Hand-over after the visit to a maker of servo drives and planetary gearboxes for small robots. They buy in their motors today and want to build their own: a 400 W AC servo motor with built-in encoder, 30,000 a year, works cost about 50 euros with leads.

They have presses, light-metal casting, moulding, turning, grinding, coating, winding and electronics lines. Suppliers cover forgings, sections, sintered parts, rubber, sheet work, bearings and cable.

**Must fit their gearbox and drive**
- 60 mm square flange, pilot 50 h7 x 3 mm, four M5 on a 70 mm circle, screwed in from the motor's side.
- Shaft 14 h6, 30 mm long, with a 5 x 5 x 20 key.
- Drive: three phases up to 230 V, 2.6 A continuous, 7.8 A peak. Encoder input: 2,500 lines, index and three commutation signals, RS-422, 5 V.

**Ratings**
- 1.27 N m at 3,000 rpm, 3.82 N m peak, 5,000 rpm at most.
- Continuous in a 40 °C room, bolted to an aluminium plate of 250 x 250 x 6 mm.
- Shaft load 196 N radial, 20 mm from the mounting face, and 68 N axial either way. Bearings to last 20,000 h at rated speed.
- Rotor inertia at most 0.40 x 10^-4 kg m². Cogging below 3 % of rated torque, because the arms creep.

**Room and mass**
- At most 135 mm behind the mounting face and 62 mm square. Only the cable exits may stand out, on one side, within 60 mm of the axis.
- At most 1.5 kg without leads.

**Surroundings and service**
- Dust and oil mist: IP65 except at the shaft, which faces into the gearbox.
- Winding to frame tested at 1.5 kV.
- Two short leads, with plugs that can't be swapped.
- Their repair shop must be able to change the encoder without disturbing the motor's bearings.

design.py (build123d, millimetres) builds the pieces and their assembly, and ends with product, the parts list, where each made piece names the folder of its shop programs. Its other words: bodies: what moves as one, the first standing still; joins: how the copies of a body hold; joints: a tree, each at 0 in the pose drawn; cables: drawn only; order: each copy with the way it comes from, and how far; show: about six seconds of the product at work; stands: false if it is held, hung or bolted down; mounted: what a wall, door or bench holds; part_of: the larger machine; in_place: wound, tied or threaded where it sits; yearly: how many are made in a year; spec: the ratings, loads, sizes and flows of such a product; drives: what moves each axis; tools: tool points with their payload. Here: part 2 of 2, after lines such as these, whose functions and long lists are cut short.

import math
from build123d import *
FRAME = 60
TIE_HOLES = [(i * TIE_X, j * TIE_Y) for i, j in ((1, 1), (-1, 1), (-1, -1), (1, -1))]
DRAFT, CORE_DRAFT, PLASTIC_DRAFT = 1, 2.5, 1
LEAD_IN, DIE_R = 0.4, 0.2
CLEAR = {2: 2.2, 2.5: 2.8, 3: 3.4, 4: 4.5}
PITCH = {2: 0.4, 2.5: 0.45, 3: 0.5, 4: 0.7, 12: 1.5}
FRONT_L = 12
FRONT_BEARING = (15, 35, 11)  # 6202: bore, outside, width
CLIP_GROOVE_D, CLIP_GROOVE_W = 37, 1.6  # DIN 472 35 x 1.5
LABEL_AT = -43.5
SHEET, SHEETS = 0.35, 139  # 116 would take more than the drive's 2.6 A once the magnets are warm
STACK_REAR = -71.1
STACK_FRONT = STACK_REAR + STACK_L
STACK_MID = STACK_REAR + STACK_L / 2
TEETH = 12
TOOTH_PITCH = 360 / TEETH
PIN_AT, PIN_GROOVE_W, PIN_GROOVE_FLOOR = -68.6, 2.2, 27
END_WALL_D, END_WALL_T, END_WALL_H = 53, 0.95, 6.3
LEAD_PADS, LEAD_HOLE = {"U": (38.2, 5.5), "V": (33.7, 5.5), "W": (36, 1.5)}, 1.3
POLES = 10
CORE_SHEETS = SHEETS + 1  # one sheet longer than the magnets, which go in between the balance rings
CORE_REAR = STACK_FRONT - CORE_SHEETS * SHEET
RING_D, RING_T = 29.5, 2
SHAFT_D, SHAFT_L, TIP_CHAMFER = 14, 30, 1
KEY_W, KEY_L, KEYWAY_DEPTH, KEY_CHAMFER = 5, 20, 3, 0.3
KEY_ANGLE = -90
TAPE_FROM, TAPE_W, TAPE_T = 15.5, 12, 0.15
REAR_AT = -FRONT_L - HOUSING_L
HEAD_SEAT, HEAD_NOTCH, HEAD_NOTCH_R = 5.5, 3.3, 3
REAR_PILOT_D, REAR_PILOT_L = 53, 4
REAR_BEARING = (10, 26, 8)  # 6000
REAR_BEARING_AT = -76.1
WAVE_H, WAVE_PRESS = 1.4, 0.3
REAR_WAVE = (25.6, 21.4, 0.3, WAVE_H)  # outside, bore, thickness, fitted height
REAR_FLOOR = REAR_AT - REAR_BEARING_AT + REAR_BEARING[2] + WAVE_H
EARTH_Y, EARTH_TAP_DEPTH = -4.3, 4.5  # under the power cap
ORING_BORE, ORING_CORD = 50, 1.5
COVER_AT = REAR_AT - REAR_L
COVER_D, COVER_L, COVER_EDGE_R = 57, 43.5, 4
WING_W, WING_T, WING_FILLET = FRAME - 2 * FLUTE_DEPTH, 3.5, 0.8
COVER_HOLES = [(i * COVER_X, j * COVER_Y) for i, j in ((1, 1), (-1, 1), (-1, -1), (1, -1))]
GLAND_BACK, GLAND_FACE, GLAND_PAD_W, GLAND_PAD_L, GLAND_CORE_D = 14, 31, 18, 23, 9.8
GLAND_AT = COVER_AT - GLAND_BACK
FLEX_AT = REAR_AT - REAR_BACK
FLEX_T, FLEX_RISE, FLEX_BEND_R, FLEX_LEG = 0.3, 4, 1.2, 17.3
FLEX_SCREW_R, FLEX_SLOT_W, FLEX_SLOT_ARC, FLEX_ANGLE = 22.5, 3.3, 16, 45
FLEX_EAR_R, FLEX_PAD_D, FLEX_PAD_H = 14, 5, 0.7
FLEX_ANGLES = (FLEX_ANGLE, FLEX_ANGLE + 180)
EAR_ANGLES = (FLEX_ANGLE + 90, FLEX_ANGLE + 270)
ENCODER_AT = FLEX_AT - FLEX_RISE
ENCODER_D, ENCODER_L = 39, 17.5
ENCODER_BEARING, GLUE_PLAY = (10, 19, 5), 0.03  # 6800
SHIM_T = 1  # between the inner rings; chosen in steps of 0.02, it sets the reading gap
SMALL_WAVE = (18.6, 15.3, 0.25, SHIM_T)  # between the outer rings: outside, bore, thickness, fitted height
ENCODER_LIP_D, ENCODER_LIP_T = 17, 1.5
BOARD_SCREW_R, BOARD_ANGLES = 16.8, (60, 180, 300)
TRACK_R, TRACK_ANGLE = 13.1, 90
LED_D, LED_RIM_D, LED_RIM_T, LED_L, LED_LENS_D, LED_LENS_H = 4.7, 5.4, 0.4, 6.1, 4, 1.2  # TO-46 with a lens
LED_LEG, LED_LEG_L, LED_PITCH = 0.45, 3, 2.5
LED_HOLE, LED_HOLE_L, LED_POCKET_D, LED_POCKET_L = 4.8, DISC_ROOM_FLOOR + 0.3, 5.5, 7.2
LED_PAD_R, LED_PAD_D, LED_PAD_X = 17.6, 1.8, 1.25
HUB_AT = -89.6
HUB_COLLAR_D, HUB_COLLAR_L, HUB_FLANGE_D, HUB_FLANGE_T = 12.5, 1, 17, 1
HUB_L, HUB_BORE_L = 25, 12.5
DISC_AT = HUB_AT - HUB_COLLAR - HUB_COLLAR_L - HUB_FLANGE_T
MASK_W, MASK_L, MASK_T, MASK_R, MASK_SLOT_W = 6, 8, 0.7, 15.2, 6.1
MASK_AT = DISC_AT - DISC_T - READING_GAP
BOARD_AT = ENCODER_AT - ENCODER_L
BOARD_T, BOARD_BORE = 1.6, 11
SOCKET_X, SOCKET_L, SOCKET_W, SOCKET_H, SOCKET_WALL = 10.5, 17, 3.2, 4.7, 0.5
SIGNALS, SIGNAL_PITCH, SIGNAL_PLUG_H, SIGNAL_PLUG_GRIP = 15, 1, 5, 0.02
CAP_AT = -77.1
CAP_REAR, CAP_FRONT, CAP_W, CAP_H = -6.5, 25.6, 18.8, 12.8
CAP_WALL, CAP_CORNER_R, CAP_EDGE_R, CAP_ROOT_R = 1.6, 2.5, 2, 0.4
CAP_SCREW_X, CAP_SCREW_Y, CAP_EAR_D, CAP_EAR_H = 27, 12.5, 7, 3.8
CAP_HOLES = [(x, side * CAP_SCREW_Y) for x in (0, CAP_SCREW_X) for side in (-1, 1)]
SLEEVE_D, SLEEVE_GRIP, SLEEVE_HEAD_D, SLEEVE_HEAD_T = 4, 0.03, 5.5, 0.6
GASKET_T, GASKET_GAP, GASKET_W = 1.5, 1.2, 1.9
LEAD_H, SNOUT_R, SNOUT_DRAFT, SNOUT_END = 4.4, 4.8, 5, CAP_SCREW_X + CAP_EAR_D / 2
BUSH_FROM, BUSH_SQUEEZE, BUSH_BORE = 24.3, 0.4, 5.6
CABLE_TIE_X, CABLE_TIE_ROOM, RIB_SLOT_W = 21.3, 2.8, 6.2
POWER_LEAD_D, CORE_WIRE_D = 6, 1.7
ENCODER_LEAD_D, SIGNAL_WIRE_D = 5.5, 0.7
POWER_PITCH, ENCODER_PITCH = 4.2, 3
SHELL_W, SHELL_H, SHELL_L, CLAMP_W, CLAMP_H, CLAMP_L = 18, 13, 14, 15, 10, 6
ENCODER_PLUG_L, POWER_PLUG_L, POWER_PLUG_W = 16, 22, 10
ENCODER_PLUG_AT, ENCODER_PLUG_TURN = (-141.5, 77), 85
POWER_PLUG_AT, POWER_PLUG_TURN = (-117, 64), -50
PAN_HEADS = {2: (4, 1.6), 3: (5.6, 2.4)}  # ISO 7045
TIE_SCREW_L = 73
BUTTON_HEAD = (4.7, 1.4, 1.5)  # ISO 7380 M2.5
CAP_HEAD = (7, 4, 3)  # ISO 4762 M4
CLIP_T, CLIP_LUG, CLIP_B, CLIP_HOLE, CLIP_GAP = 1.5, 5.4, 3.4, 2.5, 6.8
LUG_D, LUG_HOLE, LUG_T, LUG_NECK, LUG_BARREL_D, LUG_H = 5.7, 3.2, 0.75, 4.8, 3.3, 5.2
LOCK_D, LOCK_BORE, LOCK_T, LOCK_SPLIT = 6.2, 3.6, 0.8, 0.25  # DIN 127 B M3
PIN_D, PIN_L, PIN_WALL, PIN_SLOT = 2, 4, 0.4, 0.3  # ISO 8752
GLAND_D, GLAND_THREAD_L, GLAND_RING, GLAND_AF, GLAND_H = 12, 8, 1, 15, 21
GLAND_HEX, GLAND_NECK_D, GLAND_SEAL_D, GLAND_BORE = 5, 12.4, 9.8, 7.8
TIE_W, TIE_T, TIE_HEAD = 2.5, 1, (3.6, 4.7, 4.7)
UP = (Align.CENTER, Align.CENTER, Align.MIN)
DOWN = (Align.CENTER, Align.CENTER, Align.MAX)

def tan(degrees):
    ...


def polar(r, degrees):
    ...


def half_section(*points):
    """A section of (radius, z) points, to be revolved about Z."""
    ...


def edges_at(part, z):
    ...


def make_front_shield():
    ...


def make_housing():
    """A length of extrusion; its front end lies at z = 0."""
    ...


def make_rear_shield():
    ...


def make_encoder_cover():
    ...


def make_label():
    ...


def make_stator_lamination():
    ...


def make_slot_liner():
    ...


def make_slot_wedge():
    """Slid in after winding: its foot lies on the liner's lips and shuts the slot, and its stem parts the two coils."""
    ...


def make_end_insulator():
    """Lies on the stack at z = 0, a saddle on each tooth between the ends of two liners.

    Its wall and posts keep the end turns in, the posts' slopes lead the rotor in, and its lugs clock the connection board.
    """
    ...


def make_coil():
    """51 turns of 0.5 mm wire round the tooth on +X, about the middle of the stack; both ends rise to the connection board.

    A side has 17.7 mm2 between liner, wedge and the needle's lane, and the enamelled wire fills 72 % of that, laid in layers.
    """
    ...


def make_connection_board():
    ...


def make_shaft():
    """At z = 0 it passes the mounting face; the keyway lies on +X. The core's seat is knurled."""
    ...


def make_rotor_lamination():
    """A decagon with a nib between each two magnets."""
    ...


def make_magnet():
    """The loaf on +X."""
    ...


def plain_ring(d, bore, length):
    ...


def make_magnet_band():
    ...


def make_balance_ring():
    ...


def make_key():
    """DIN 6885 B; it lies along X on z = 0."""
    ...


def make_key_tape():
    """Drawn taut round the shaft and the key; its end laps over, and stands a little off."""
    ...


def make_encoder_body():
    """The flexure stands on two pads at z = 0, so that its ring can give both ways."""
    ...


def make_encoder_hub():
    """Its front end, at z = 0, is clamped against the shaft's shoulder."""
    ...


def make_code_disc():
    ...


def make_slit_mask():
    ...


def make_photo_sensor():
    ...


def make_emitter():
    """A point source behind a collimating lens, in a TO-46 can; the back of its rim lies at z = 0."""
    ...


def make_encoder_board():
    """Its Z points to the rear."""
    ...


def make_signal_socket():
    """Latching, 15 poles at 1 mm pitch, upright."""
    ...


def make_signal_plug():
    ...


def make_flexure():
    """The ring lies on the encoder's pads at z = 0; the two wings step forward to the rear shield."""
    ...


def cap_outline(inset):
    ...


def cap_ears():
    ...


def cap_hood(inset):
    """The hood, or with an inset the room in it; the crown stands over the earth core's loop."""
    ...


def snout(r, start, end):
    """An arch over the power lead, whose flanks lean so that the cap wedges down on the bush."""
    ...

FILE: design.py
def cap_room():
    """Two slotted ribs shut the cable tie in against pull and push, and its head, in their slots, against twist."""
    rim = Plane.XY.offset(GASKET_GAP)
    with BuildPart() as room:
        add(cap_hood(CAP_WALL))
        add(snout(SNOUT_R, CAP_FRONT - 2 * CAP_WALL, SNOUT_END + 1))
        with BuildSketch(rim):
            with Locations((CABLE_TIE_X, 0)):
                with GridLocations(CABLE_TIE_ROOM + CAP_WALL, RIB_SLOT_W + CAP_W / 2, 2, 2):
                    Rectangle(CAP_WALL, CAP_W / 2)
        extrude(amount=CAP_H, taper=-PLASTIC_DRAFT / 2, mode=Mode.SUBTRACT)
        split(bisect_by=rim)
    return room.part


def make_power_cap():
    """Its rim lies on the gasket, and a sleeve in each ear stands on the motor and sets the squeeze."""
    rim = Plane.XY.offset(GASKET_GAP)
    with BuildPart() as cap:
        add(snout(SNOUT_R + CAP_WALL, CAP_FRONT - CAP_WALL, SNOUT_END + 1))
        with BuildSketch(rim):
            Rectangle(4 * SNOUT_END, 4 * CAP_W)
        extrude(amount=CAP_EAR_H - GASKET_GAP)
        extrude(rim * cap_ears(), amount=CAP_H - GASKET_GAP, taper=PLASTIC_DRAFT, mode=Mode.INTERSECT)
        add(cap_hood(0))
        fillet(cap.edges(Select.NEW).filter_by(lambda e: e.center().Z > CAP_EAR_H - 0.01), CAP_ROOT_R)
        add(cap_room(), mode=Mode.SUBTRACT)
        with Locations(*CAP_HOLES):
            Hole((SLEEVE_D - SLEEVE_GRIP) / 2)
    return cap.part


def make_cap_gasket():
    """Gasket and cable bush in one, drawn as moulded: the cap squeezes the flat by a fifth, and the bush by a quarter."""
    with BuildPart() as gasket:
        with BuildSketch():
            add([cap_outline(0), cap_ears()])
            with Locations((BUSH_FROM, 0)):
                RectangleRounded(BUSH_FROM - CAP_REAR - GASKET_W, CAP_W - 2 * GASKET_W, 1, align=(Align.MAX, Align.CENTER), mode=Mode.SUBTRACT)
            with Locations(*CAP_HOLES):
                Circle(SLEEVE_D / 2, mode=Mode.SUBTRACT)
        extrude(amount=GASKET_T)
        add(snout(SNOUT_R + BUSH_SQUEEZE, BUSH_FROM, SNOUT_END))
        with Locations(Location((SNOUT_END, 0, LEAD_H), (0, 90, 0))):
            Hole(BUSH_BORE / 2, SNOUT_END - BUSH_FROM)
    return gasket.part


def make_cap_sleeve():
    with BuildPart() as sleeve:
        Cylinder(SLEEVE_D / 2, CAP_EAR_H, align=UP)
        with Locations((0, 0, CAP_EAR_H)):
            Cylinder(SLEEVE_HEAD_D / 2, SLEEVE_HEAD_T, align=UP)
        chamfer(edges_at(sleeve, 0), LEAD_IN / 2)
        Hole(CLEAR[2.5] / 2)
    return sleeve.part


def make_cable_tie():
    with BuildPart() as tie:
        Cylinder(POWER_LEAD_D / 2 + TIE_T, TIE_W)
        with Locations((POWER_LEAD_D / 2 + TIE_HEAD[0] / 2, 0)):
            Box(*TIE_HEAD)
        Hole(POWER_LEAD_D / 2)
    return tie.part


def hexagon(z, height):
    with BuildPart() as nut:
        with Locations((0, 0, z)):
            Cylinder(GLAND_AF * 0.58, height, align=UP)
        chamfer(edges_at(nut, z + height), 0.8)
        with BuildSketch(Plane.XY.offset(z)):
            RegularPolygon(GLAND_AF / 2, 6, major_radius=False)
        extrude(amount=height, mode=Mode.INTERSECT)
    return nut.part


GLAND_NECK_END = 14


def make_gland_body():
    """M12 x 1.5; its sealing ring lies on the cover at z = 0."""
    r, end = GLAND_D / 2, GLAND_RING - GLAND_THREAD_L
    with BuildPart() as body:
        add(hexagon(GLAND_RING, GLAND_HEX - GLAND_RING))
        revolve(half_section((0, end), (r - 0.7, end), (r, end + 0.7), (r, GLAND_HEX), (GLAND_NECK_D / 2, GLAND_HEX), (GLAND_NECK_D / 2, GLAND_NECK_END), (0, GLAND_NECK_END)), Axis.Z)
        with Locations((0, 0, GLAND_NECK_END)):
            CounterBoreHole(GLAND_BORE / 2, GLAND_SEAL_D / 2, GLAND_NECK_END - GLAND_HEX)
    return body.part


def make_gland_ring():
    return plain_ring(GLAND_AF, GLAND_D, GLAND_RING)


def make_gland_seal():
    with BuildPart() as seal:
        revolve(half_section((ENCODER_LEAD_D / 2, GLAND_HEX), (GLAND_SEAL_D / 2, GLAND_HEX), (GLAND_SEAL_D / 2, GLAND_NECK_END), (GLAND_BORE / 2, GLAND_H - 1.5), (ENCODER_LEAD_D / 2, GLAND_H - 1.5)), Axis.Z)
    return seal.part


def make_gland_nut():
    low = GLAND_HEX + 1
    with BuildPart() as nut:
        with Locations((0, 0, low)):
            Cylinder(GLAND_AF / 2 - 0.3, GLAND_H - low, align=UP)
        fillet(edges_at(nut, GLAND_H), 2.8)
        add(hexagon(low, GLAND_NECK_END - low))
        revolve(half_section((0, low), (GLAND_NECK_D / 2, low), (GLAND_NECK_D / 2, GLAND_NECK_END), (GLAND_SEAL_D / 2, GLAND_NECK_END), (GLAND_BORE / 2, GLAND_H - 1.5), (GLAND_BORE / 2, GLAND_H), (0, GLAND_H)), Axis.Z, mode=Mode.SUBTRACT)
    return nut.part


def make_earth_lug():
    """A ring terminal whose barrel stands upright."""
    with BuildPart() as lug:
        with BuildSketch():
            Circle(LUG_D / 2)
            Rectangle(LUG_NECK, LUG_BARREL_D - 0.5, align=(Align.MIN, Align.CENTER))
            Circle(LUG_HOLE / 2, mode=Mode.SUBTRACT)
        extrude(amount=LUG_T)
        with Locations((LUG_NECK, 0)):
            Cylinder(LUG_BARREL_D / 2, LUG_H, align=UP)
        with Locations((LUG_NECK, 0, LUG_H)):
            Hole(LUG_BARREL_D / 2 - LUG_T, LUG_H - LUG_T)
    return lug.part


def plug_housing(columns, rows, pitch, length):
    """A nylon plug with a tower for each contact and a latch on top; its back lies at x = 0, and it points to -X."""
    wide, high = columns * pitch + 1.6, rows * pitch + 1.6
    with BuildPart() as plug:
        with BuildSketch(Plane.YZ):
            RectangleRounded(wide, high, 0.8)
        extrude(amount=-length / 2)
        with BuildSketch(Plane.YZ):
            with GridLocations(pitch, pitch, columns, rows):
                RectangleRounded(pitch - 0.6, pitch - 0.6, 0.8)
        extrude(amount=-length)
        with BuildSketch(Plane.YZ.offset(-length)):
            with GridLocations(pitch, pitch, columns, rows):
                Circle(0.28 * pitch)
        extrude(amount=length / 3, mode=Mode.SUBTRACT)
        with BuildSketch(Plane.XZ):  # the latch, which also keys it
            with Locations((-length / 2, high / 2)):
                Polygon((1, 0), (3, 0), (3, 1.2), (length / 2 - 1, 1.6), (length / 2 - 1, 2.6), (-4.5, 2.2), (-6, 1.2), (-4, 0.4), (-4, 1.2), (1, 1.2), align=None)
        extrude(amount=1.8, both=True)
    return plug.part


def make_power_plug():
    return plug_housing(2, 2, POWER_PITCH, POWER_PLUG_L)


def make_encoder_plug():
    return plug_housing(5, 3, ENCODER_PITCH, ENCODER_PLUG_L)


def make_plug_shell():
    """The encoder plug's clamp shell; the lead enters at x = 0."""
    with BuildPart() as shell:
        with Locations((-CLAMP_L - SHELL_L / 2, 0)):
            Box(SHELL_L, SHELL_W, SHELL_H)
        chamfer(shell.faces().sort_by(Axis.X)[-1].edges().filter_by(Axis.Z), (SHELL_W - CLAMP_W) / 2)
        fillet(shell.edges().filter_by(Axis.X), 1.5)
        with Locations((-CLAMP_L / 2, 0)):
            Box(CLAMP_L, CLAMP_W - CLAMP_L, CLAMP_H - 2)
            with GridLocations(0, CLAMP_W - CLAMP_L + 1, 1, 2):  # the bosses of the clamp's two screws
                Cylinder(CLAMP_L / 2 - 0.5, CLAMP_H)
                with Locations((0, 0, CLAMP_H / 2)):
                    Cylinder(1.7, 1, align=DOWN, mode=Mode.SUBTRACT)
        with Locations(Location((0, 0, 0), (0, 90, 0))):
            Hole(ENCODER_LEAD_D / 2, CLAMP_L)
    return shell.part


# ---------------------------------------------------------------- standard parts


def ball_row(bearing, play=0.0):
    bore, outside, width = bearing
    ball_r = 0.15 * (outside - bore)
    with BuildPart() as row:
        with Locations((0, 0, width / 2)):
            Torus(inner_ring_d(bearing) / 2 + 0.7 * ball_r, ball_r + play)
    return row.part


def inner_ring_d(bearing):
    bore, outside, _ = bearing
    return bore + 0.32 * (outside - bore)


def make_inner_ring(bearing):
    bore, _, width = bearing
    with BuildPart() as ring:
        add(plain_ring(inner_ring_d(bearing), bore, width))
        add(ball_row(bearing, 0.03), mode=Mode.SUBTRACT)
    return ring.part


def make_outer_ring(bearing):
    _, outside, width = bearing
    with BuildPart() as ring:
        add(plain_ring(outside, inner_ring_d(bearing) + 0.5, width))
        chamfer(ring.edges().filter_by(GeomType.CIRCLE).group_by(SortBy.RADIUS)[-1], 0.3)
        add(ball_row(bearing))
    return ring.part


def make_circlip():
    outer = CLIP_GROOVE_D / 2
    reach, across = outer - CLIP_LUG + CLIP_HOLE, CLIP_GAP / 2 + CLIP_HOLE
    turn = math.asin(across / reach)
    with BuildPart() as clip:
        with BuildSketch() as flat:
            Circle(outer + CLIP_B)
            with Locations((0, -0.2 * CLIP_B)):
                Circle(outer - 0.8 * CLIP_B, mode=Mode.SUBTRACT)
            with Locations(Location((0, 0, 0), (0, 0, math.degrees(turn)))):
                with Locations((-CLIP_GAP / 4, -outer)):
                    Rectangle(2 * CLIP_HOLE + CLIP_GAP / 2, 2 * CLIP_LUG)
            mirror(about=Plane.YZ)
            Circle(outer, mode=Mode.INTERSECT)
            Rectangle(CLIP_GAP, 2 * outer, align=(Align.CENTER, Align.MAX), mode=Mode.SUBTRACT)
            fillet(flat.vertices(), 0.2 * CLIP_B)
            with Locations(*[(side * across, -reach * math.cos(turn)) for side in (-1, 1)]):
                Circle(CLIP_HOLE / 2, mode=Mode.SUBTRACT)
        extrude(amount=CLIP_T)
    return clip.part


def make_lock_washer():
    with BuildPart() as washer:
        add(plain_ring(LOCK_D, LOCK_BORE, LOCK_T))
        with Locations(Location((LOCK_D / 2, 0, LOCK_T / 2), (30, 0, 0))):
            Box(LOCK_D / 2, LOCK_SPLIT, 4 * LOCK_T, mode=Mode.SUBTRACT)
    return washer.part


def make_stator_pin():
    with BuildPart() as pin:
        Cylinder(PIN_D / 2, PIN_L, align=UP)
        chamfer(pin.edges().filter_by(GeomType.CIRCLE), PIN_WALL / 2)
        Hole(PIN_D / 2 - PIN_WALL)
        Box(PIN_SLOT, PIN_D, PIN_L, align=(Align.CENTER, Align.MAX, Align.MIN), mode=Mode.SUBTRACT)
    return pin.part


def make_wave_washer(sizes):
    outside, bore, thickness, height = sizes

    def wave(d):
        swing = (height + WAVE_PRESS - thickness) / 2
        return Edge.make_spline([(*polar(d / 2, a), swing + polar(swing, 3 * a)[0]) for a in range(0, 360, 10)], periodic=True)

    with BuildPart() as washer:
        extrude(Face.make_surface_from_curves(wave(bore), wave(outside)), amount=thickness, dir=(0, 0, 1))
    return washer.part


def make_o_ring():
    with BuildPart() as ring:
        Torus((ORING_BORE + ORING_CORD) / 2, ORING_CORD / 2)
    return ring.part


def shank(d, length):
    with BuildPart() as rod:
        Cylinder(d / 2, length, align=DOWN)
        chamfer(edges_at(rod, -length), 0.12 * d)
    return rod.part


def make_pan_screw(d, length):
    head_d, head_h = PAN_HEADS[d]
    with BuildPart() as screw:
        Cylinder(head_d / 2, head_h, align=UP)
        fillet(edges_at(screw, head_h), 0.55 * head_h)
        with Locations((0, 0, head_h)):
            for way in (0, 90):
                Box(d, d / 5, head_h / 2, rotation=(0, 0, way), align=DOWN, mode=Mode.SUBTRACT)
        add(shank(d, length))
    return screw.part


def make_socket_screw(d, length, head, crown):
    head_d, head_h, key = head
    with BuildPart() as screw:
        Cylinder(head_d / 2, head_h, align=UP)
        fillet(edges_at(screw, head_h), crown)
        with BuildSketch(Plane.XY.offset(head_h)):
            RegularPolygon(key / 2, 6, major_radius=False)
        extrude(amount=-0.55 * head_h, mode=Mode.SUBTRACT)
        add(shank(d, length))
    return screw.part


# ---------------------------------------------------------------- places

MOTOR = Location((0, 0, FRAME / 2)) * Location(Plane.YZ)
CAP = MOTOR * Location(Plane((FRAME / 2, 0, CAP_AT), x_dir=(0, 0, 1), z_dir=(1, 0, 0)))
GLAND = MOTOR * Location((GLAND_FACE, 0, GLAND_AT), (0, 90, 0))
LUG = CAP * Location((0, -EARTH_Y, 0))
SHELL = Location((*ENCODER_PLUG_AT, SHELL_H / 2), (0, 0, ENCODER_PLUG_TURN))
POWER_PLUG = Location((*POWER_PLUG_AT, POWER_PLUG_W / 2), (0, 0, POWER_PLUG_TURN))
LINK_BOARD_AT = STACK_REAR - END_WALL_H


def at(station, turn=0, xy=(0, 0)):
    """A piece whose Z points to the shaft's tip."""
    return MOTOR * Location((*xy, station), (0, 0, turn))


def back(station, xy=(0, 0)):
    """A piece whose Z points to the rear."""
    return MOTOR * Location((*xy, station), (180, 0, 0))


# ---------------------------------------------------------------- wiring


def cable(d, finish, corners, frame=Location()):
    """A cable from corner to corner, each rounded to a little over three diameters."""
    corners, radius = [(frame * Location(c)).position for c in corners], 3.2 * d
    way = [(corners[0], corners[1] - corners[0])]
    for before, corner, after in zip(corners, corners[1:], corners[2:]):
        into, out = (corner - before).normalized(), (after - corner).normalized()
        turn, inward = into.get_angle(out), (out - into * into.dot(out)).normalized()
        steps = math.ceil(turn / 50)
        for k in range(steps + 1):
            c, s = polar(1, turn * k / steps)
            point = corner + into * radius * (s - tan(turn / 2)) + inward * radius * (1 - c)
            if min((point - way[-1][0]).length, (point - corners[-1]).length) > d / 3:
                way.append((point, into * c + inward * s))
    way.append((corners[-1], corners[-1] - corners[-2]))
    return {"d": d, "finish": finish, "through": [["frame", [round(v, 3) for v in p], [round(v, 3) for v in t.normalized()]] for p, t in way]}


def point(place, *xyz):
    return tuple((place * Location(xyz)).position)


LEAD_X, JACKET_END, CORE_OFFSET = FRAME / 2 + LEAD_H, 17.5, 0.9  # the jacket's end: along the cap
EARTH_LOOP = [(JACKET_END, CORE_OFFSET, 5.5), (15.6, 1.4, 6.2), (13.2, 2.1, 10.7), (LUG_NECK, -EARTH_Y, 10.7), (LUG_NECK, -EARTH_Y, LUG_H)]


def phase_core(phase, i, j, finish):
    """Straight from the jacket's end to its hole in the tongue."""
    x, y, end = LEAD_X + i * CORE_OFFSET, j * CORE_OFFSET, CAP_AT + JACKET_END
    return cable(CORE_WIRE_D, finish, [(x, y, end), (x, y, end - 3), (*LEAD_PADS[phase], LINK_BOARD_AT + 3), (*LEAD_PADS[phase], LINK_BOARD_AT)], MOTOR)


def emitter_wire(side, finish):
    x, outside, over = side * LED_PAD_X, ENCODER_D / 2 + 3, BOARD_AT - BOARD_T - 2.5
    legs, slot = ENCODER_AT - LED_POCKET_L + LED_RIM_T + LED_LEG_L, ENCODER_AT - FLEX_PAD_H - SIGNAL_WIRE_D
    return cable(SIGNAL_WIRE_D, finish, [(x, TRACK_R, legs), (x, TRACK_R, slot), (x, outside, slot), (x, outside, over), (x, LED_PAD_R, over), (x, LED_PAD_R, BOARD_AT - BOARD_T)], MOTOR)


def signal_wire(k, finish):
    """From the board's plug round the encoder's side into the gland, in three layers of five."""
    pitch, (column, layer) = SIGNAL_WIRE_D + 0.1, divmod(k, 3)
    top, y0, y1 = BOARD_AT - BOARD_T - 1 - SIGNAL_PLUG_H, (k - SIGNALS // 2) * SIGNAL_PITCH, (column - 2) * pitch
    over, x, z = top - 2.5 - layer * pitch, ENCODER_D / 2 + 0.8 + layer * pitch, GLAND_AT + (1 - layer) * pitch
    return cable(SIGNAL_WIRE_D, finish, [(SOCKET_X, y0, top), (SOCKET_X, y0, over), (x, y1, over), (x, y1, z), (GLAND_FACE + GLAND_HEX, y1, z)], MOTOR)


SIGNAL_COLOURS = ["brown", "blue", "black", "grey", "white", "grey", "orange", "grey", "yellow", "grey", "green", "grey", "purple", "grey", "silver"]
ENCODER_LOOP = [(GLAND_AT, 57.5, FRAME / 2), (-83, 84, 11), (-83, 117, -2.5), (-118, 99, 6), point(SHELL, 13, 0, 0)]
POWER_COIL = [(-27, LEAD_X, FRAME / 2), (-27, 62, 3), (-90, 69, 3), (-90, 27, 3), (-51, 25, 6), (-51, 75, 10), (-95, 54, 10), point(POWER_PLUG, 10, 0, 0)]


if __name__ == "__main__":
    stator_lamination, rotor_lamination = make_stator_lamination(), make_rotor_lamination()
    liner, wedge, insulator, coil = make_slot_liner(), make_slot_wedge(), make_end_insulator(), make_coil()
    magnet, balance_ring, sleeve = make_magnet(), make_balance_ring(), make_cap_sleeve()
    tie_screw, button_screw = make_pan_screw(3, TIE_SCREW_L), make_socket_screw(2.5, 8, BUTTON_HEAD, 1.2)
    wing_screw, ear_screw, board_screw = make_pan_screw(3, 6), make_pan_screw(2, 4), make_pan_screw(2, 5)
    small_inner, small_outer = make_inner_ring(ENCODER_BEARING), make_outer_ring(ENCODER_BEARING)
    small_bearings = [ENCODER_AT - ENCODER_LIP_T - k * (ENCODER_BEARING[2] + SHIM_T) for k in range(2)]
    track = polar(TRACK_R, TRACK_ANGLE)
    assembly = Compound(children=[
        at(0) * make_front_shield(),  # Front shield-1
        at(-FRONT_L) * make_housing(),  # Housing-1
        at(REAR_AT) * make_rear_shield(),  # Rear shield-1
        at(COVER_AT) * make_encoder_cover(),  # Encoder cover-1
        Location((LABEL_AT, 0, FRAME)) * make_label(),  # Label-1
        *[back(REAR_AT - HEAD_SEAT, xy) * tie_screw for xy in TIE_HOLES],  # Tie screw
        *[back(COVER_AT - WING_T, xy) * button_screw for xy in COVER_HOLES],  # Cover screw
        at(COVER_AT - REAR_PILOT_L / 2) * make_o_ring(),  # O-ring-1
        *[at(STACK_FRONT - (k + 1) * SHEET) * stator_lamination for k in range(SHEETS)],  # Stator lamination
        *[at(STACK_MID, (k + 0.5) * TOOTH_PITCH) * liner for k in range(TEETH)],  # Slot liner
        *[place * insulator for place in (at(STACK_FRONT), back(STACK_REAR))],  # End insulator
        *[at(STACK_MID, k * TOOTH_PITCH) * coil for k in range(TEETH)],  # Coil
        *[at(STACK_MID, (k + 0.5) * TOOTH_PITCH) * wedge for k in range(TEETH)],  # Slot wedge
        MOTOR * Location((PIN_GROOVE_FLOOR, 0, PIN_AT), (0, 90, 0)) * make_stator_pin(),  # Stator pin-1
        back(LINK_BOARD_AT) * make_connection_board(),  # Connection board-1
        at(0, KEY_ANGLE) * make_shaft(),  # Shaft-1
        at(SHAFT_L - KEY_L / 2, KEY_ANGLE) * Location((SHAFT_D / 2 - KEYWAY_DEPTH, 0, 0), (0, 90, 0)) * make_key(),  # Key-1
        at(TAPE_FROM, KEY_ANGLE) * make_key_tape(),  # Key tape-1
        *[at(STACK_FRONT - (k + 1) * SHEET) * rotor_lamination for k in range(CORE_SHEETS)],  # Rotor lamination
        *[at(STACK_MID, k * 360 / POLES) * magnet for k in range(POLES)],  # Magnet
        at(STACK_REAR) * make_magnet_band(),  # Magnet band-1
        *[at(z) * balance_ring for z in (STACK_FRONT, CORE_REAR - RING_T)],  # Balance ring
        back(0) * make_inner_ring(FRONT_BEARING),  # Front bearing inner-1
        back(0) * make_outer_ring(FRONT_BEARING),  # Front bearing outer-1
        back(-FRONT_BEARING[2] - 0.05) * make_circlip(),  # Circlip-1
        back(REAR_BEARING_AT) * make_inner_ring(REAR_BEARING),  # Rear bearing inner-1
        back(REAR_BEARING_AT) * make_outer_ring(REAR_BEARING),  # Rear bearing outer-1
        at(REAR_AT - REAR_FLOOR) * make_wave_washer(REAR_WAVE),  # Wave washer-1
        LUG * make_earth_lug(),  # Earth lug-1
        LUG * Location((0, 0, LUG_T)) * make_lock_washer(),  # Lock washer-1
        LUG * Location((0, 0, LUG_T + LOCK_T)) * make_pan_screw(3, 5),  # Earth screw-1
        at(ENCODER_AT) * make_encoder_body(),  # Encoder body-1
        at(HUB_AT) * make_encoder_hub(),  # Encoder hub-1
        *[back(z) * small_inner for z in small_bearings],  # Encoder bearing inner
        *[back(z) * small_outer for z in small_bearings],  # Encoder bearing outer
        at(small_bearings[1]) * plain_ring(HUB_COLLAR_D, ENCODER_BEARING[0], SHIM_T),  # Encoder shim-1
        at(small_bearings[1]) * make_wave_washer(SMALL_WAVE),  # Encoder wave washer-1
        back(DISC_AT) * make_code_disc(),  # Code disc-1
        back(ENCODER_AT - LED_POCKET_L + LED_RIM_T, track) * make_emitter(),  # Emitter-1
        back(MASK_AT, polar(MASK_R, TRACK_ANGLE)) * make_slit_mask(),  # Slit mask-1
        at(BOARD_AT, 0, track) * make_photo_sensor(),  # Photo sensor-1
        back(BOARD_AT) * make_encoder_board(),  # Encoder board-1
        back(BOARD_AT - BOARD_T, (SOCKET_X, 0)) * make_signal_socket(),  # Signal socket-1
        back(BOARD_AT - BOARD_T - 1, (SOCKET_X, 0)) * make_signal_plug(),  # Signal plug-1
        *[back(BOARD_AT - BOARD_T, polar(BOARD_SCREW_R, a)) * board_screw for a in BOARD_ANGLES],  # Board screw
        at(ENCODER_AT, FLEX_ANGLE) * make_flexure(),  # Flexure-1
        *[at(ENCODER_AT + FLEX_T, 0, polar(FLEX_EAR_R, a)) * ear_screw for a in EAR_ANGLES],  # Flexure screw
        *[back(FLEX_AT - FLEX_T, polar(FLEX_SCREW_R, a)) * wing_screw for a in FLEX_ANGLES],  # Wing screw
        back(HUB_AT - HUB_L) * make_socket_screw(4, 20, CAP_HEAD, 0.4),  # Hub screw-1
        GLAND * make_gland_ring(),  # Gland ring-1
        GLAND * make_gland_body(),  # Gland body-1
        GLAND * make_gland_seal(),  # Gland seal-1
        GLAND * make_gland_nut(),  # Gland nut-1
        CAP * make_cap_gasket(),  # Cap gasket-1
        CAP * make_power_cap(),  # Power cap-1
        *[CAP * Location((*xy, 0)) * sleeve for xy in CAP_HOLES],  # Cap sleeve
        *[CAP * Location((*xy, CAP_EAR_H + SLEEVE_HEAD_T)) * button_screw for xy in CAP_HOLES],  # Cap screw
        CAP * Location((CABLE_TIE_X, 0, LEAD_H), (0, -90, 0)) * make_cable_tie(),  # Cable tie-1
        POWER_PLUG * make_power_plug(),  # Power plug-1
        SHELL * make_plug_shell(),  # Plug shell-1
        SHELL * Location((-CLAMP_L - SHELL_L, 0, 0)) * make_encoder_plug(),  # Encoder plug-1
    ])


def copies(name, count):
    return [f"{name}-{k + 1}" for k in range(count)]


def made(folder, material, finish, **more):
    return {"folder": folder, "material": material, "finish": finish, **more}


def bought(name, material, finish, grams, **more):
    return {"bought": name, "material": material, "finish": finish, "grams": grams, **more}


def put(names, way, travel):
    return {"put": [names] if isinstance(names, str) else names, "from": way, "travel": travel}


FRONT, REAR, TOP, SIDE = [1, 0, 0], [-1, 0, 0], [0, 0, 1], [0, 1, 0]
stator_sheets, rotor_sheets = copies("Stator lamination", SHEETS), copies("Rotor lamination", CORE_SHEETS)
liners, wedges, coils, magnets = copies("Slot liner", TEETH), copies("Slot wedge", TEETH), copies("Coil", TEETH), copies("Magnet", POLES)
sleeves, cap_screws = copies("Cap sleeve", len(CAP_HOLES)), copies("Cap screw", len(CAP_HOLES))
LOCKED = [("Hub screw", 1, "Shaft-1"), ("Tie screw", 4, "Front shield-1"), ("Board screw", 3, "Encoder body-1"), ("Flexure screw", 2, "Encoder body-1"),
          ("Wing screw", 2, "Rear shield-1"), ("Cover screw", 4, "Rear shield-1")]
GLAND_NAME = "black nylon gland M12 x 1.5 with sealing ring, IP68, tightened on a 5.5 mm cable"
ENCODER_PLUG_NAME = "15-pole keyed nylon cable plug with clamp shell, crimp contacts, 3 mm pitch"

product = {
    "name": "400 W AC servo motor, 60 mm flange",
    "yearly": 30000,
    "pieces": {
        "Front shield": made("front_shield", "aluminium A380", "aluminium"),
        "Housing": made("housing", "aluminium 6063-T6", "#2a2a2c paint"),
        "Rear shield": made("rear_shield", "aluminium A380", "aluminium"),
        "Encoder cover": made("encoder_cover", "aluminium A380", "blasted aluminium"),
        "Label": made("label", "PET", "#d2b0a8 plastic"),
        "Stator lamination": made("stator_lamination", "electrical steel M270-35A", "steel"),
        "Slot liner": made("slot_liner", "PET", "white plastic"),

        "Slot wedge": made("slot_wedge", "PBT-GF30 V0", "#e6dcc0 plastic"),
        "End insulator": made("end_insulator", "PBT-GF30 V0", "#e6dcc0 plastic"),
        "Connection board": made("connection_board", "FR4", "green"),
        "Shaft": made("shaft", "steel C45", "bright steel"),
        "Rotor lamination": made("rotor_lamination", "electrical steel M270-35A", "steel"),
        "Balance ring": made("balance_ring", "brass C260", "brass"),
        "Encoder body": made("encoder_body", "aluminium 6061-T6", "aluminium"),
        "Encoder hub": made("encoder_hub", "stainless steel 303", "stainless steel"),
        "Encoder board": made("encoder_board", "FR4", "green"),
        "Flexure": made("flexure", "stainless spring steel 301", "stainless steel", flexible=True),
        "Power cap": made("power_cap", "PBT-GF30 V0", "black plastic"),
        "Cap gasket": made("cap_gasket", "rubber NBR", "black rubber"),
        "Coil": bought("enamelled copper winding wire 0.5 mm, grade 2, 180 C, 51 turns", "copper", "copper", 11.1),
        "Magnet": bought("sintered NdFeB loaf magnet N45SH, 7.2 x 2.95 x 48.65", "neodymium", "nickel", 7.3),
        "Magnet band": bought("resin-impregnated glass banding tape 0.1 mm", "glass fibre", "#d8d2a8 plastic", 0.87),
        "Key": bought("square-ended parallel key DIN6885 B 5 x 5 x 20, steel C45", "steel C45", "bright steel", 3.9),
        "Key tape": bought("paper masking tape 12 mm", "paper", "#e2c672 plastic", 0.1),
        # all four bearings are sealed and greased for life
        "Front bearing inner": {"bought": "BEARING 6202"},
        "Front bearing outer": {"bought": "BEARING 6202"},
        "Rear bearing inner": {"bought": "BEARING 6000"},
        "Rear bearing outer": {"bought": "BEARING 6000"},
        "Encoder bearing inner": {"bought": "BEARING 6800"},
        "Encoder bearing outer": {"bought": "BEARING 6800"},
        "Circlip": bought("bore circlip DIN 472 35 x 1.5, groove 37 x 1.6", "spring steel", "blackened spring steel", 3.3, flexible=True),
        "Wave washer": bought("wave spring washer for bearing 6000, 25.6 x 21.4 x 0.3, free height 2.5, 40 N at 1.4", "spring steel", "bright steel", 0.37, flexible=True),
        "Encoder wave washer": bought("wave spring washer for 19 mm bearings, 18.6 x 15.3 x 0.25, free height 1.55, 25 N at 1", "spring steel", "bright steel", 0.17, flexible=True),
        "Encoder shim": bought("ground bearing shim ring 10 x 12.5 x 1, graded in steps of 0.02", "steel", "bright steel", 0.35),
        "Cap sleeve": bought("flanged and knurled brass compression limiter for M2.5, 2.8 x 4 x 3.8", "brass", "brass", 0.29),
        "Stator pin": bought("slotted spring pin ISO 8752 2 x 4, heavy duty", "spring steel", "oiled spring steel", 0.06, flexible=True),
        "Lock washer": bought("spring lock washer M3, DIN 127 B, 3.1 x 6.2 x 0.8", "zinc steel", "zinc steel", 0.11),
        "O-ring": {"bought": "ORING 50x1.5"},
        "Tie screw": bought("motor through bolt M3 x 73, pan head with cross recess, class 8.8", "steel", "zinc steel", 4.4, threads=[{"male": True, "d": 3, "pitch": PITCH[3], "from": [0, 0, 18 - TIE_SCREW_L], "to": [0, 0, -TIE_SCREW_L]}]),
        "Cover screw": {"bought": "ISO7380 M2.5x8"},
        "Cap screw": {"bought": "ISO7380 M2.5x8"},
        "Earth screw": {"bought": "ISO7045 M3x5"},
        "Wing screw": {"bought": "ISO7045 M3x6"},
        "Flexure screw": {"bought": "ISO7045 M2x4"},
        "Board screw": {"bought": "ISO7045 M2x5"},
        "Hub screw": {"bought": "ISO4762 M4x20"},
        "Earth lug": bought("bare right-angle crimp ring terminal M3, 0.5-1.5 mm2", "copper, tinned", "tin", 0.42),
        "Code disc": bought("chrome-on-glass code disc 29 mm, 2500 lines, index and 10-pole commutation tracks", "glass", "clear", 1.45),
        "Slit mask": bought("chrome-on-glass reticle for 2500 lines, 6 x 8 x 0.7", "glass", "clear", 0.08),
        "Emitter": bought("point-source infrared LED for encoders, TO-46 with collimating lens, 2 degrees half angle, 850 nm, 1.5 V 20 mA, 125 C", "steel", "nickel", 0.3),
        "Photo sensor": bought("six-channel photodiode array with comparators, QFN-16, 5 V, 125 C", "epoxy", "black plastic", 0.04),
        "Signal socket": bought("latching board socket for a crimp plug, 15 poles, 1 mm pitch, 125 C", "PA6", "white plastic", 0.25),
        "Signal plug": bought("latching crimp plug for the board socket, 15 poles, 1 mm pitch, 125 C", "PBT", "white plastic", 0.2),
        "Gland ring": bought(GLAND_NAME, "rubber", "black rubber", 0.1),
        "Gland body": bought(GLAND_NAME, "pa6", "black plastic", 2, threads=[{"male": True, "d": GLAND_D, "pitch": PITCH[12], "from": [0, 0, GLAND_RING], "to": [0, 0, GLAND_RING - GLAND_THREAD_L]}]),
        "Gland seal": bought(GLAND_NAME, "rubber", "black rubber", 0.6),
        "Gland nut": bought(GLAND_NAME, "pa6", "black plastic", 1.3),
        "Cable tie": bought("cable tie 2.5 x 100, heat-stabilised nylon, 80 N", "pa66", "natural white nylon", 0.2, flexible=True),
        "Power plug": bought("4-pole keyed nylon cable plug, crimp contacts, 4.2 mm pitch, 600 V 9 A", "pa66", "white plastic", 3),
        "Plug shell": bought(ENCODER_PLUG_NAME, "pa66", "black plastic", 6),
        "Encoder plug": bought(ENCODER_PLUG_NAME, "pa66", "white plastic", 7),
    },
    "bodies": {
        "frame": ["Front shield-1"],
        "rotor": ["Shaft-1", "Key-1", "Key tape-1", *rotor_sheets, *magnets, "Magnet band-1", *copies("Balance ring", 2), "Front bearing inner-1", "Rear bearing inner-1",
                  "Encoder hub-1", *copies("Encoder bearing inner", 2), "Encoder shim-1", "Code disc-1", "Hub screw-1"],
    },
    "joins": [
        # the sheets are bonded by their varnish; the housing is shrunk on at 140 C, not pressed, and pinned against turning when hot
        *[[a, b, "glue"] for stack in (stator_sheets, rotor_sheets) for a, b in zip(stack, stack[1:])],
        *[[sheet, "Housing-1", "press"] for sheet in stator_sheets], ["Stator pin-1", "Housing-1", "press"],
        *[[name, "Shaft-1", "press"] for name in (*rotor_sheets, *copies("Balance ring", 2), "Front bearing inner-1", "Rear bearing inner-1")],
        # the impregnating resin sets liners, wedges, insulators and coils fast
        ["End insulator-1", stator_sheets[0], "glue"], ["End insulator-2", stator_sheets[-1], "glue"], ["Connection board-1", "End insulator-2", "glue"],
        *[[liner, coil, "glue"] for liner, coil in zip(liners, coils)], *[[wedge, liner, "glue"] for wedge, liner in zip(wedges, liners)],
        *[[coil, insulator, "tie"] for coil in coils for insulator in copies("End insulator", 2)],
        *[[coil, "Connection board-1", "solder"] for coil in coils],
        *[join for magnet in magnets for join in ([magnet, rotor_sheets[SHEETS // 2], "magnet"], [magnet, "Magnet band-1", "glue"])],
        ["Balance ring-1", rotor_sheets[0], "glue"], ["Balance ring-2", rotor_sheets[-1], "glue"],
        ["Key tape-1", "Shaft-1", "glue"], ["Key tape-1", "Key-1", "glue"], ["Label-1", "Housing-1", "glue"],
        # anaerobic flange sealant on both joint faces and spigots of the body
        ["Front shield-1", "Housing-1", "glue"], ["Rear shield-1", "Housing-1", "glue"],
        *[[sleeve, "Power cap-1", "press"] for sleeve in sleeves],
        # retaining compound holds the rings of the encoder's thin bearings, and cures under the wave washer's preload
        *[[ring, "Encoder hub-1", "glue"] for ring in (*copies("Encoder bearing inner", 2), "Encoder shim-1")],
        *[[ring, "Encoder body-1", "glue"] for ring in copies("Encoder bearing outer", 2)],
        # thread locker of medium strength, which hand tools undo
        *[[screw, held_in, "glue"] for name, count, held_in in LOCKED for screw in copies(name, count)],
        *[[screw, "Housing-1" if x else "Rear shield-1", "glue"] for screw, (x, _) in zip(cap_screws, CAP_HOLES)],
        ["Code disc-1", "Encoder hub-1", "glue"], ["Emitter-1", "Encoder body-1", "glue"], ["Slit mask-1", "Encoder body-1", "glue"],
        ["Photo sensor-1", "Encoder board-1", "solder"], ["Signal socket-1", "Encoder board-1", "solder"],
        ["Signal plug-1", "Signal socket-1", "press"],  # held by its contacts and latch, and pulled by hand
    ],
    "joints": [{"name": "shaft", "type": "hinge", "on": "frame", "moves": "rotor", "at": [0, 0, FRAME / 2], "axis": FRONT}],
    # all twelve coils and ten magnets drive; 51 turns a tooth give 0.6 N m/A: 2.3 A rated, 7 A peak with warm magnets; 3000 rpm rated, 5000 at most
    "drives": [{"joint": "shaft", "by": ["Coil-1", "Magnet-1"], "rated": 1.27, "peak": 3.82, "speed": 30000, "brake": False}],
    "tools": [{"on": "Shaft-1", "at": [SHAFT_L - KEY_L / 2, 0, FRAME / 2], "payload_kg": 20}],  # the allowed radial load of 196 N, not a mass that is carried
    # Rails. Both come from the servo drive in its own cabinet, which also holds the stop circuit and the overload protection.
    #   U, V, W: up to 230 V, 2.6 A, 7.8 A peak: power plug (9 A), power lead 4 x 0.75 mm2, the connection board's tongue, four coils in series a phase, star point.
    #   Earth: power plug, green-yellow core with a loop, so that it is the last to come taut, ring lug on a screw of its own in the rear shield.
    #   5 V, 0.25 A: encoder plug, encoder lead, signal plug, encoder board (sensor, line drivers), two wires on to the emitter.
    #   A, B, Z and U, V, W return to the drive as six RS-422 pairs in the encoder lead; the fifteenth wire is its screen.
    "cables": [
        cable(POWER_LEAD_D, "black rubber", [(CAP_AT + JACKET_END, LEAD_X, FRAME / 2), *POWER_COIL, point(POWER_PLUG, 0, 0, 0)]),
        phase_core("U", 1, 1, "red plastic"), phase_core("V", -1, 1, "white plastic"), phase_core("W", -1, -1, "black plastic"),
        cable(CORE_WIRE_D, "#7fb02a plastic", EARTH_LOOP, CAP),
        cable(ENCODER_LEAD_D, "black rubber", [point(GLAND, 0, 0, GLAND_HEX), *ENCODER_LOOP, point(SHELL, -CLAMP_L, 0, 0)]),
        *[signal_wire(k, f"{colour} plastic") for k, colour in enumerate(SIGNAL_COLOURS)],
        emitter_wire(-1, "red plastic"), emitter_wire(1, "black plastic"),
    ],
    "order": [
        {"group": "stator", "steps": [
            {"put": stator_sheets[:1]}, *[put(sheet, REAR, 1) for sheet in stator_sheets[1:]],
            put(liners, REAR, 52), put("End insulator-1", FRONT, 10), put("End insulator-2", REAR, 10),
            {"put": coils, "in_place": "wound"}, put(wedges, FRONT, 59), put("Connection board-1", REAR, 10)]},  # then impregnated, and tried at 1.5 kV
        {"group": "housed stator", "steps": [{"put": ["Housing-1"]}, put("@stator", REAR, 60), put("Stator pin-1", SIDE, 10)]},
        {"group": "rotor core", "steps": [{"put": rotor_sheets[:1]}, *[put(sheet, REAR, 1) for sheet in rotor_sheets[1:]]]},
        {"group": "rotor", "steps": [
            {"put": ["Shaft-1"]}, put("Balance ring-1", REAR, 88), put("@rotor core", REAR, 80), put("Balance ring-2", REAR, 32),
            *[put(magnet, [0, *polar(1, k * 360 / POLES)], 4) for k, magnet in enumerate(magnets)], {"put": ["Magnet band-1"], "in_place": "wound"},
            put(["Rear bearing inner-1", "Rear bearing outer-1"], REAR, 30)]},  # pressed by its inner ring, while the shaft's front shoulder stands on a tube anvil
        {"group": "front end", "steps": [
            {"put": ["Front shield-1"]}, put(["Front bearing inner-1", "Front bearing outer-1"], REAR, 20), put("Circlip-1", REAR, 10),
            put("@rotor", REAR, 50)]},  # the ram bears on the shaft's rear end; a sleeve backs the front bearing's inner ring through the shield's opening
        {"group": "reading head", "steps": [{"put": ["Encoder board-1"]}, put("Photo sensor-1", FRONT, 5), put("Signal socket-1", REAR, 5)]},
        {"group": "spindle", "steps": [
            {"put": ["Encoder hub-1"]}, put(["Encoder bearing inner-2", "Encoder bearing outer-2"], FRONT, 20), put("Encoder shim-1", FRONT, 15)]},
        {"group": "encoder", "steps": [
            {"put": ["Encoder body-1"]}, put(["Encoder bearing inner-1", "Encoder bearing outer-1"], REAR, 20), put("Encoder wave washer-1", REAR, 15), put("@spindle", REAR, 25),
            put("Code disc-1", REAR, 15), put("Slit mask-1", REAR, 5),  # a camera centres the disc's track on the bearings, and the mask's windows on that track
            put("Emitter-1", FRONT, 15), put("@reading head", REAR, 10), put(copies("Board screw", 3), REAR, 10),
            put("Flexure-1", FRONT, 10), put(copies("Flexure screw", 2), FRONT, 10)]},
        {"group": "cap", "steps": [{"put": ["Power cap-1"]}, put(sleeves, SIDE, 10)]},
        {"group": "gland", "steps": [{"put": ["Gland body-1"]}, put("Gland ring-1", [0, -1, 0], 10), put("Gland seal-1", SIDE, 15), put("Gland nut-1", SIDE, 15)]},
        # The motor is stacked on its rear shield, so that the wave washer lies on the floor of its seat.
        {"put": ["Rear shield-1"]},
        put("Wave washer-1", FRONT, 15),
        put("@housed stator", FRONT, 15),
        put("@front end", FRONT, 91),  # the ram holds the pilot; a mandrel rises through the rear shield into the shaft's centre hole, and keeps the magnets off the bore
        put(copies("Tie screw", 4), REAR, 78),
        put("@encoder", REAR, 20),
        put(copies("Wing screw", 2), REAR, 30),
        put("Signal plug-1", REAR, 10),  # its lead is threaded out through the cover and the slack gland, whose nut is tightened after
        # Direct current from U to V and W holds the rotor. The hub is turned by its flats until track U switches, and held there
        # while its screw is tightened; the flexure's slots trim what is left.
        put("Hub screw-1", REAR, 25),
        put("O-ring-1", REAR, 35),
        put("Encoder cover-1", REAR, 40),
        put(copies("Cover screw", 4), REAR, 50),
        put("@gland", SIDE, 15),
        # The power lead comes last, threaded through the gasket's bush; its cores are soldered to the tongue in the open.
        put("Cap gasket-1", SIDE, 15),
        put("Earth lug-1", SIDE, 15),
        put("Lock washer-1", SIDE, 15),
        put("Earth screw-1", SIDE, 20),
        {"put": ["Cable tie-1"], "in_place": "tied"},
        put("@cap", SIDE, 15),
        put(cap_screws, SIDE, 20),
        # both plugs are crimped onto their leads, once these are through bush and gland
        put("Power plug-1", TOP, 20),
        put(["Plug shell-1", "Encoder plug-1"], TOP, 20),
        put("Key-1", FRONT, 25),
        {"put": ["Key tape-1"], "in_place": "wound"},
        put("Label-1", TOP, 5),
    ],
    "show": [{"move": {"shaft": 90}, "seconds": 0.7}, {"move": {"shaft": 180}, "seconds": 0.7}, {"move": {"shaft": 360}, "seconds": 0.9},
             {"move": {"shaft": 0}, "seconds": 1.2}, {"move": {"shaft": 1440}, "seconds": 2.5, "steady": True}],
    "stands": False,
    "mounted": ["Front shield-1"],
    "part_of": "servo axis of a robot or machine",
    "spec": {
        "size": [SHAFT_L - COVER_AT + COVER_L, None, FRAME], "grams": 1440, "volts": 230, "watts": 400,
        "mates": [["Front shield-1", "PCD 70"]],
        "loads": [{"on": "Shaft-1", "newtons": 196, "way": [0, 0, -1], "at": [SHAFT_L - KEY_L / 2, 0, FRAME / 2]},
                  {"on": "Shaft-1", "newtons": 68, "way": REAR, "at": [SHAFT_L, 0, FRAME / 2]},
                  {"joint": "shaft", "newton_metres": 3.82}],
    },
}
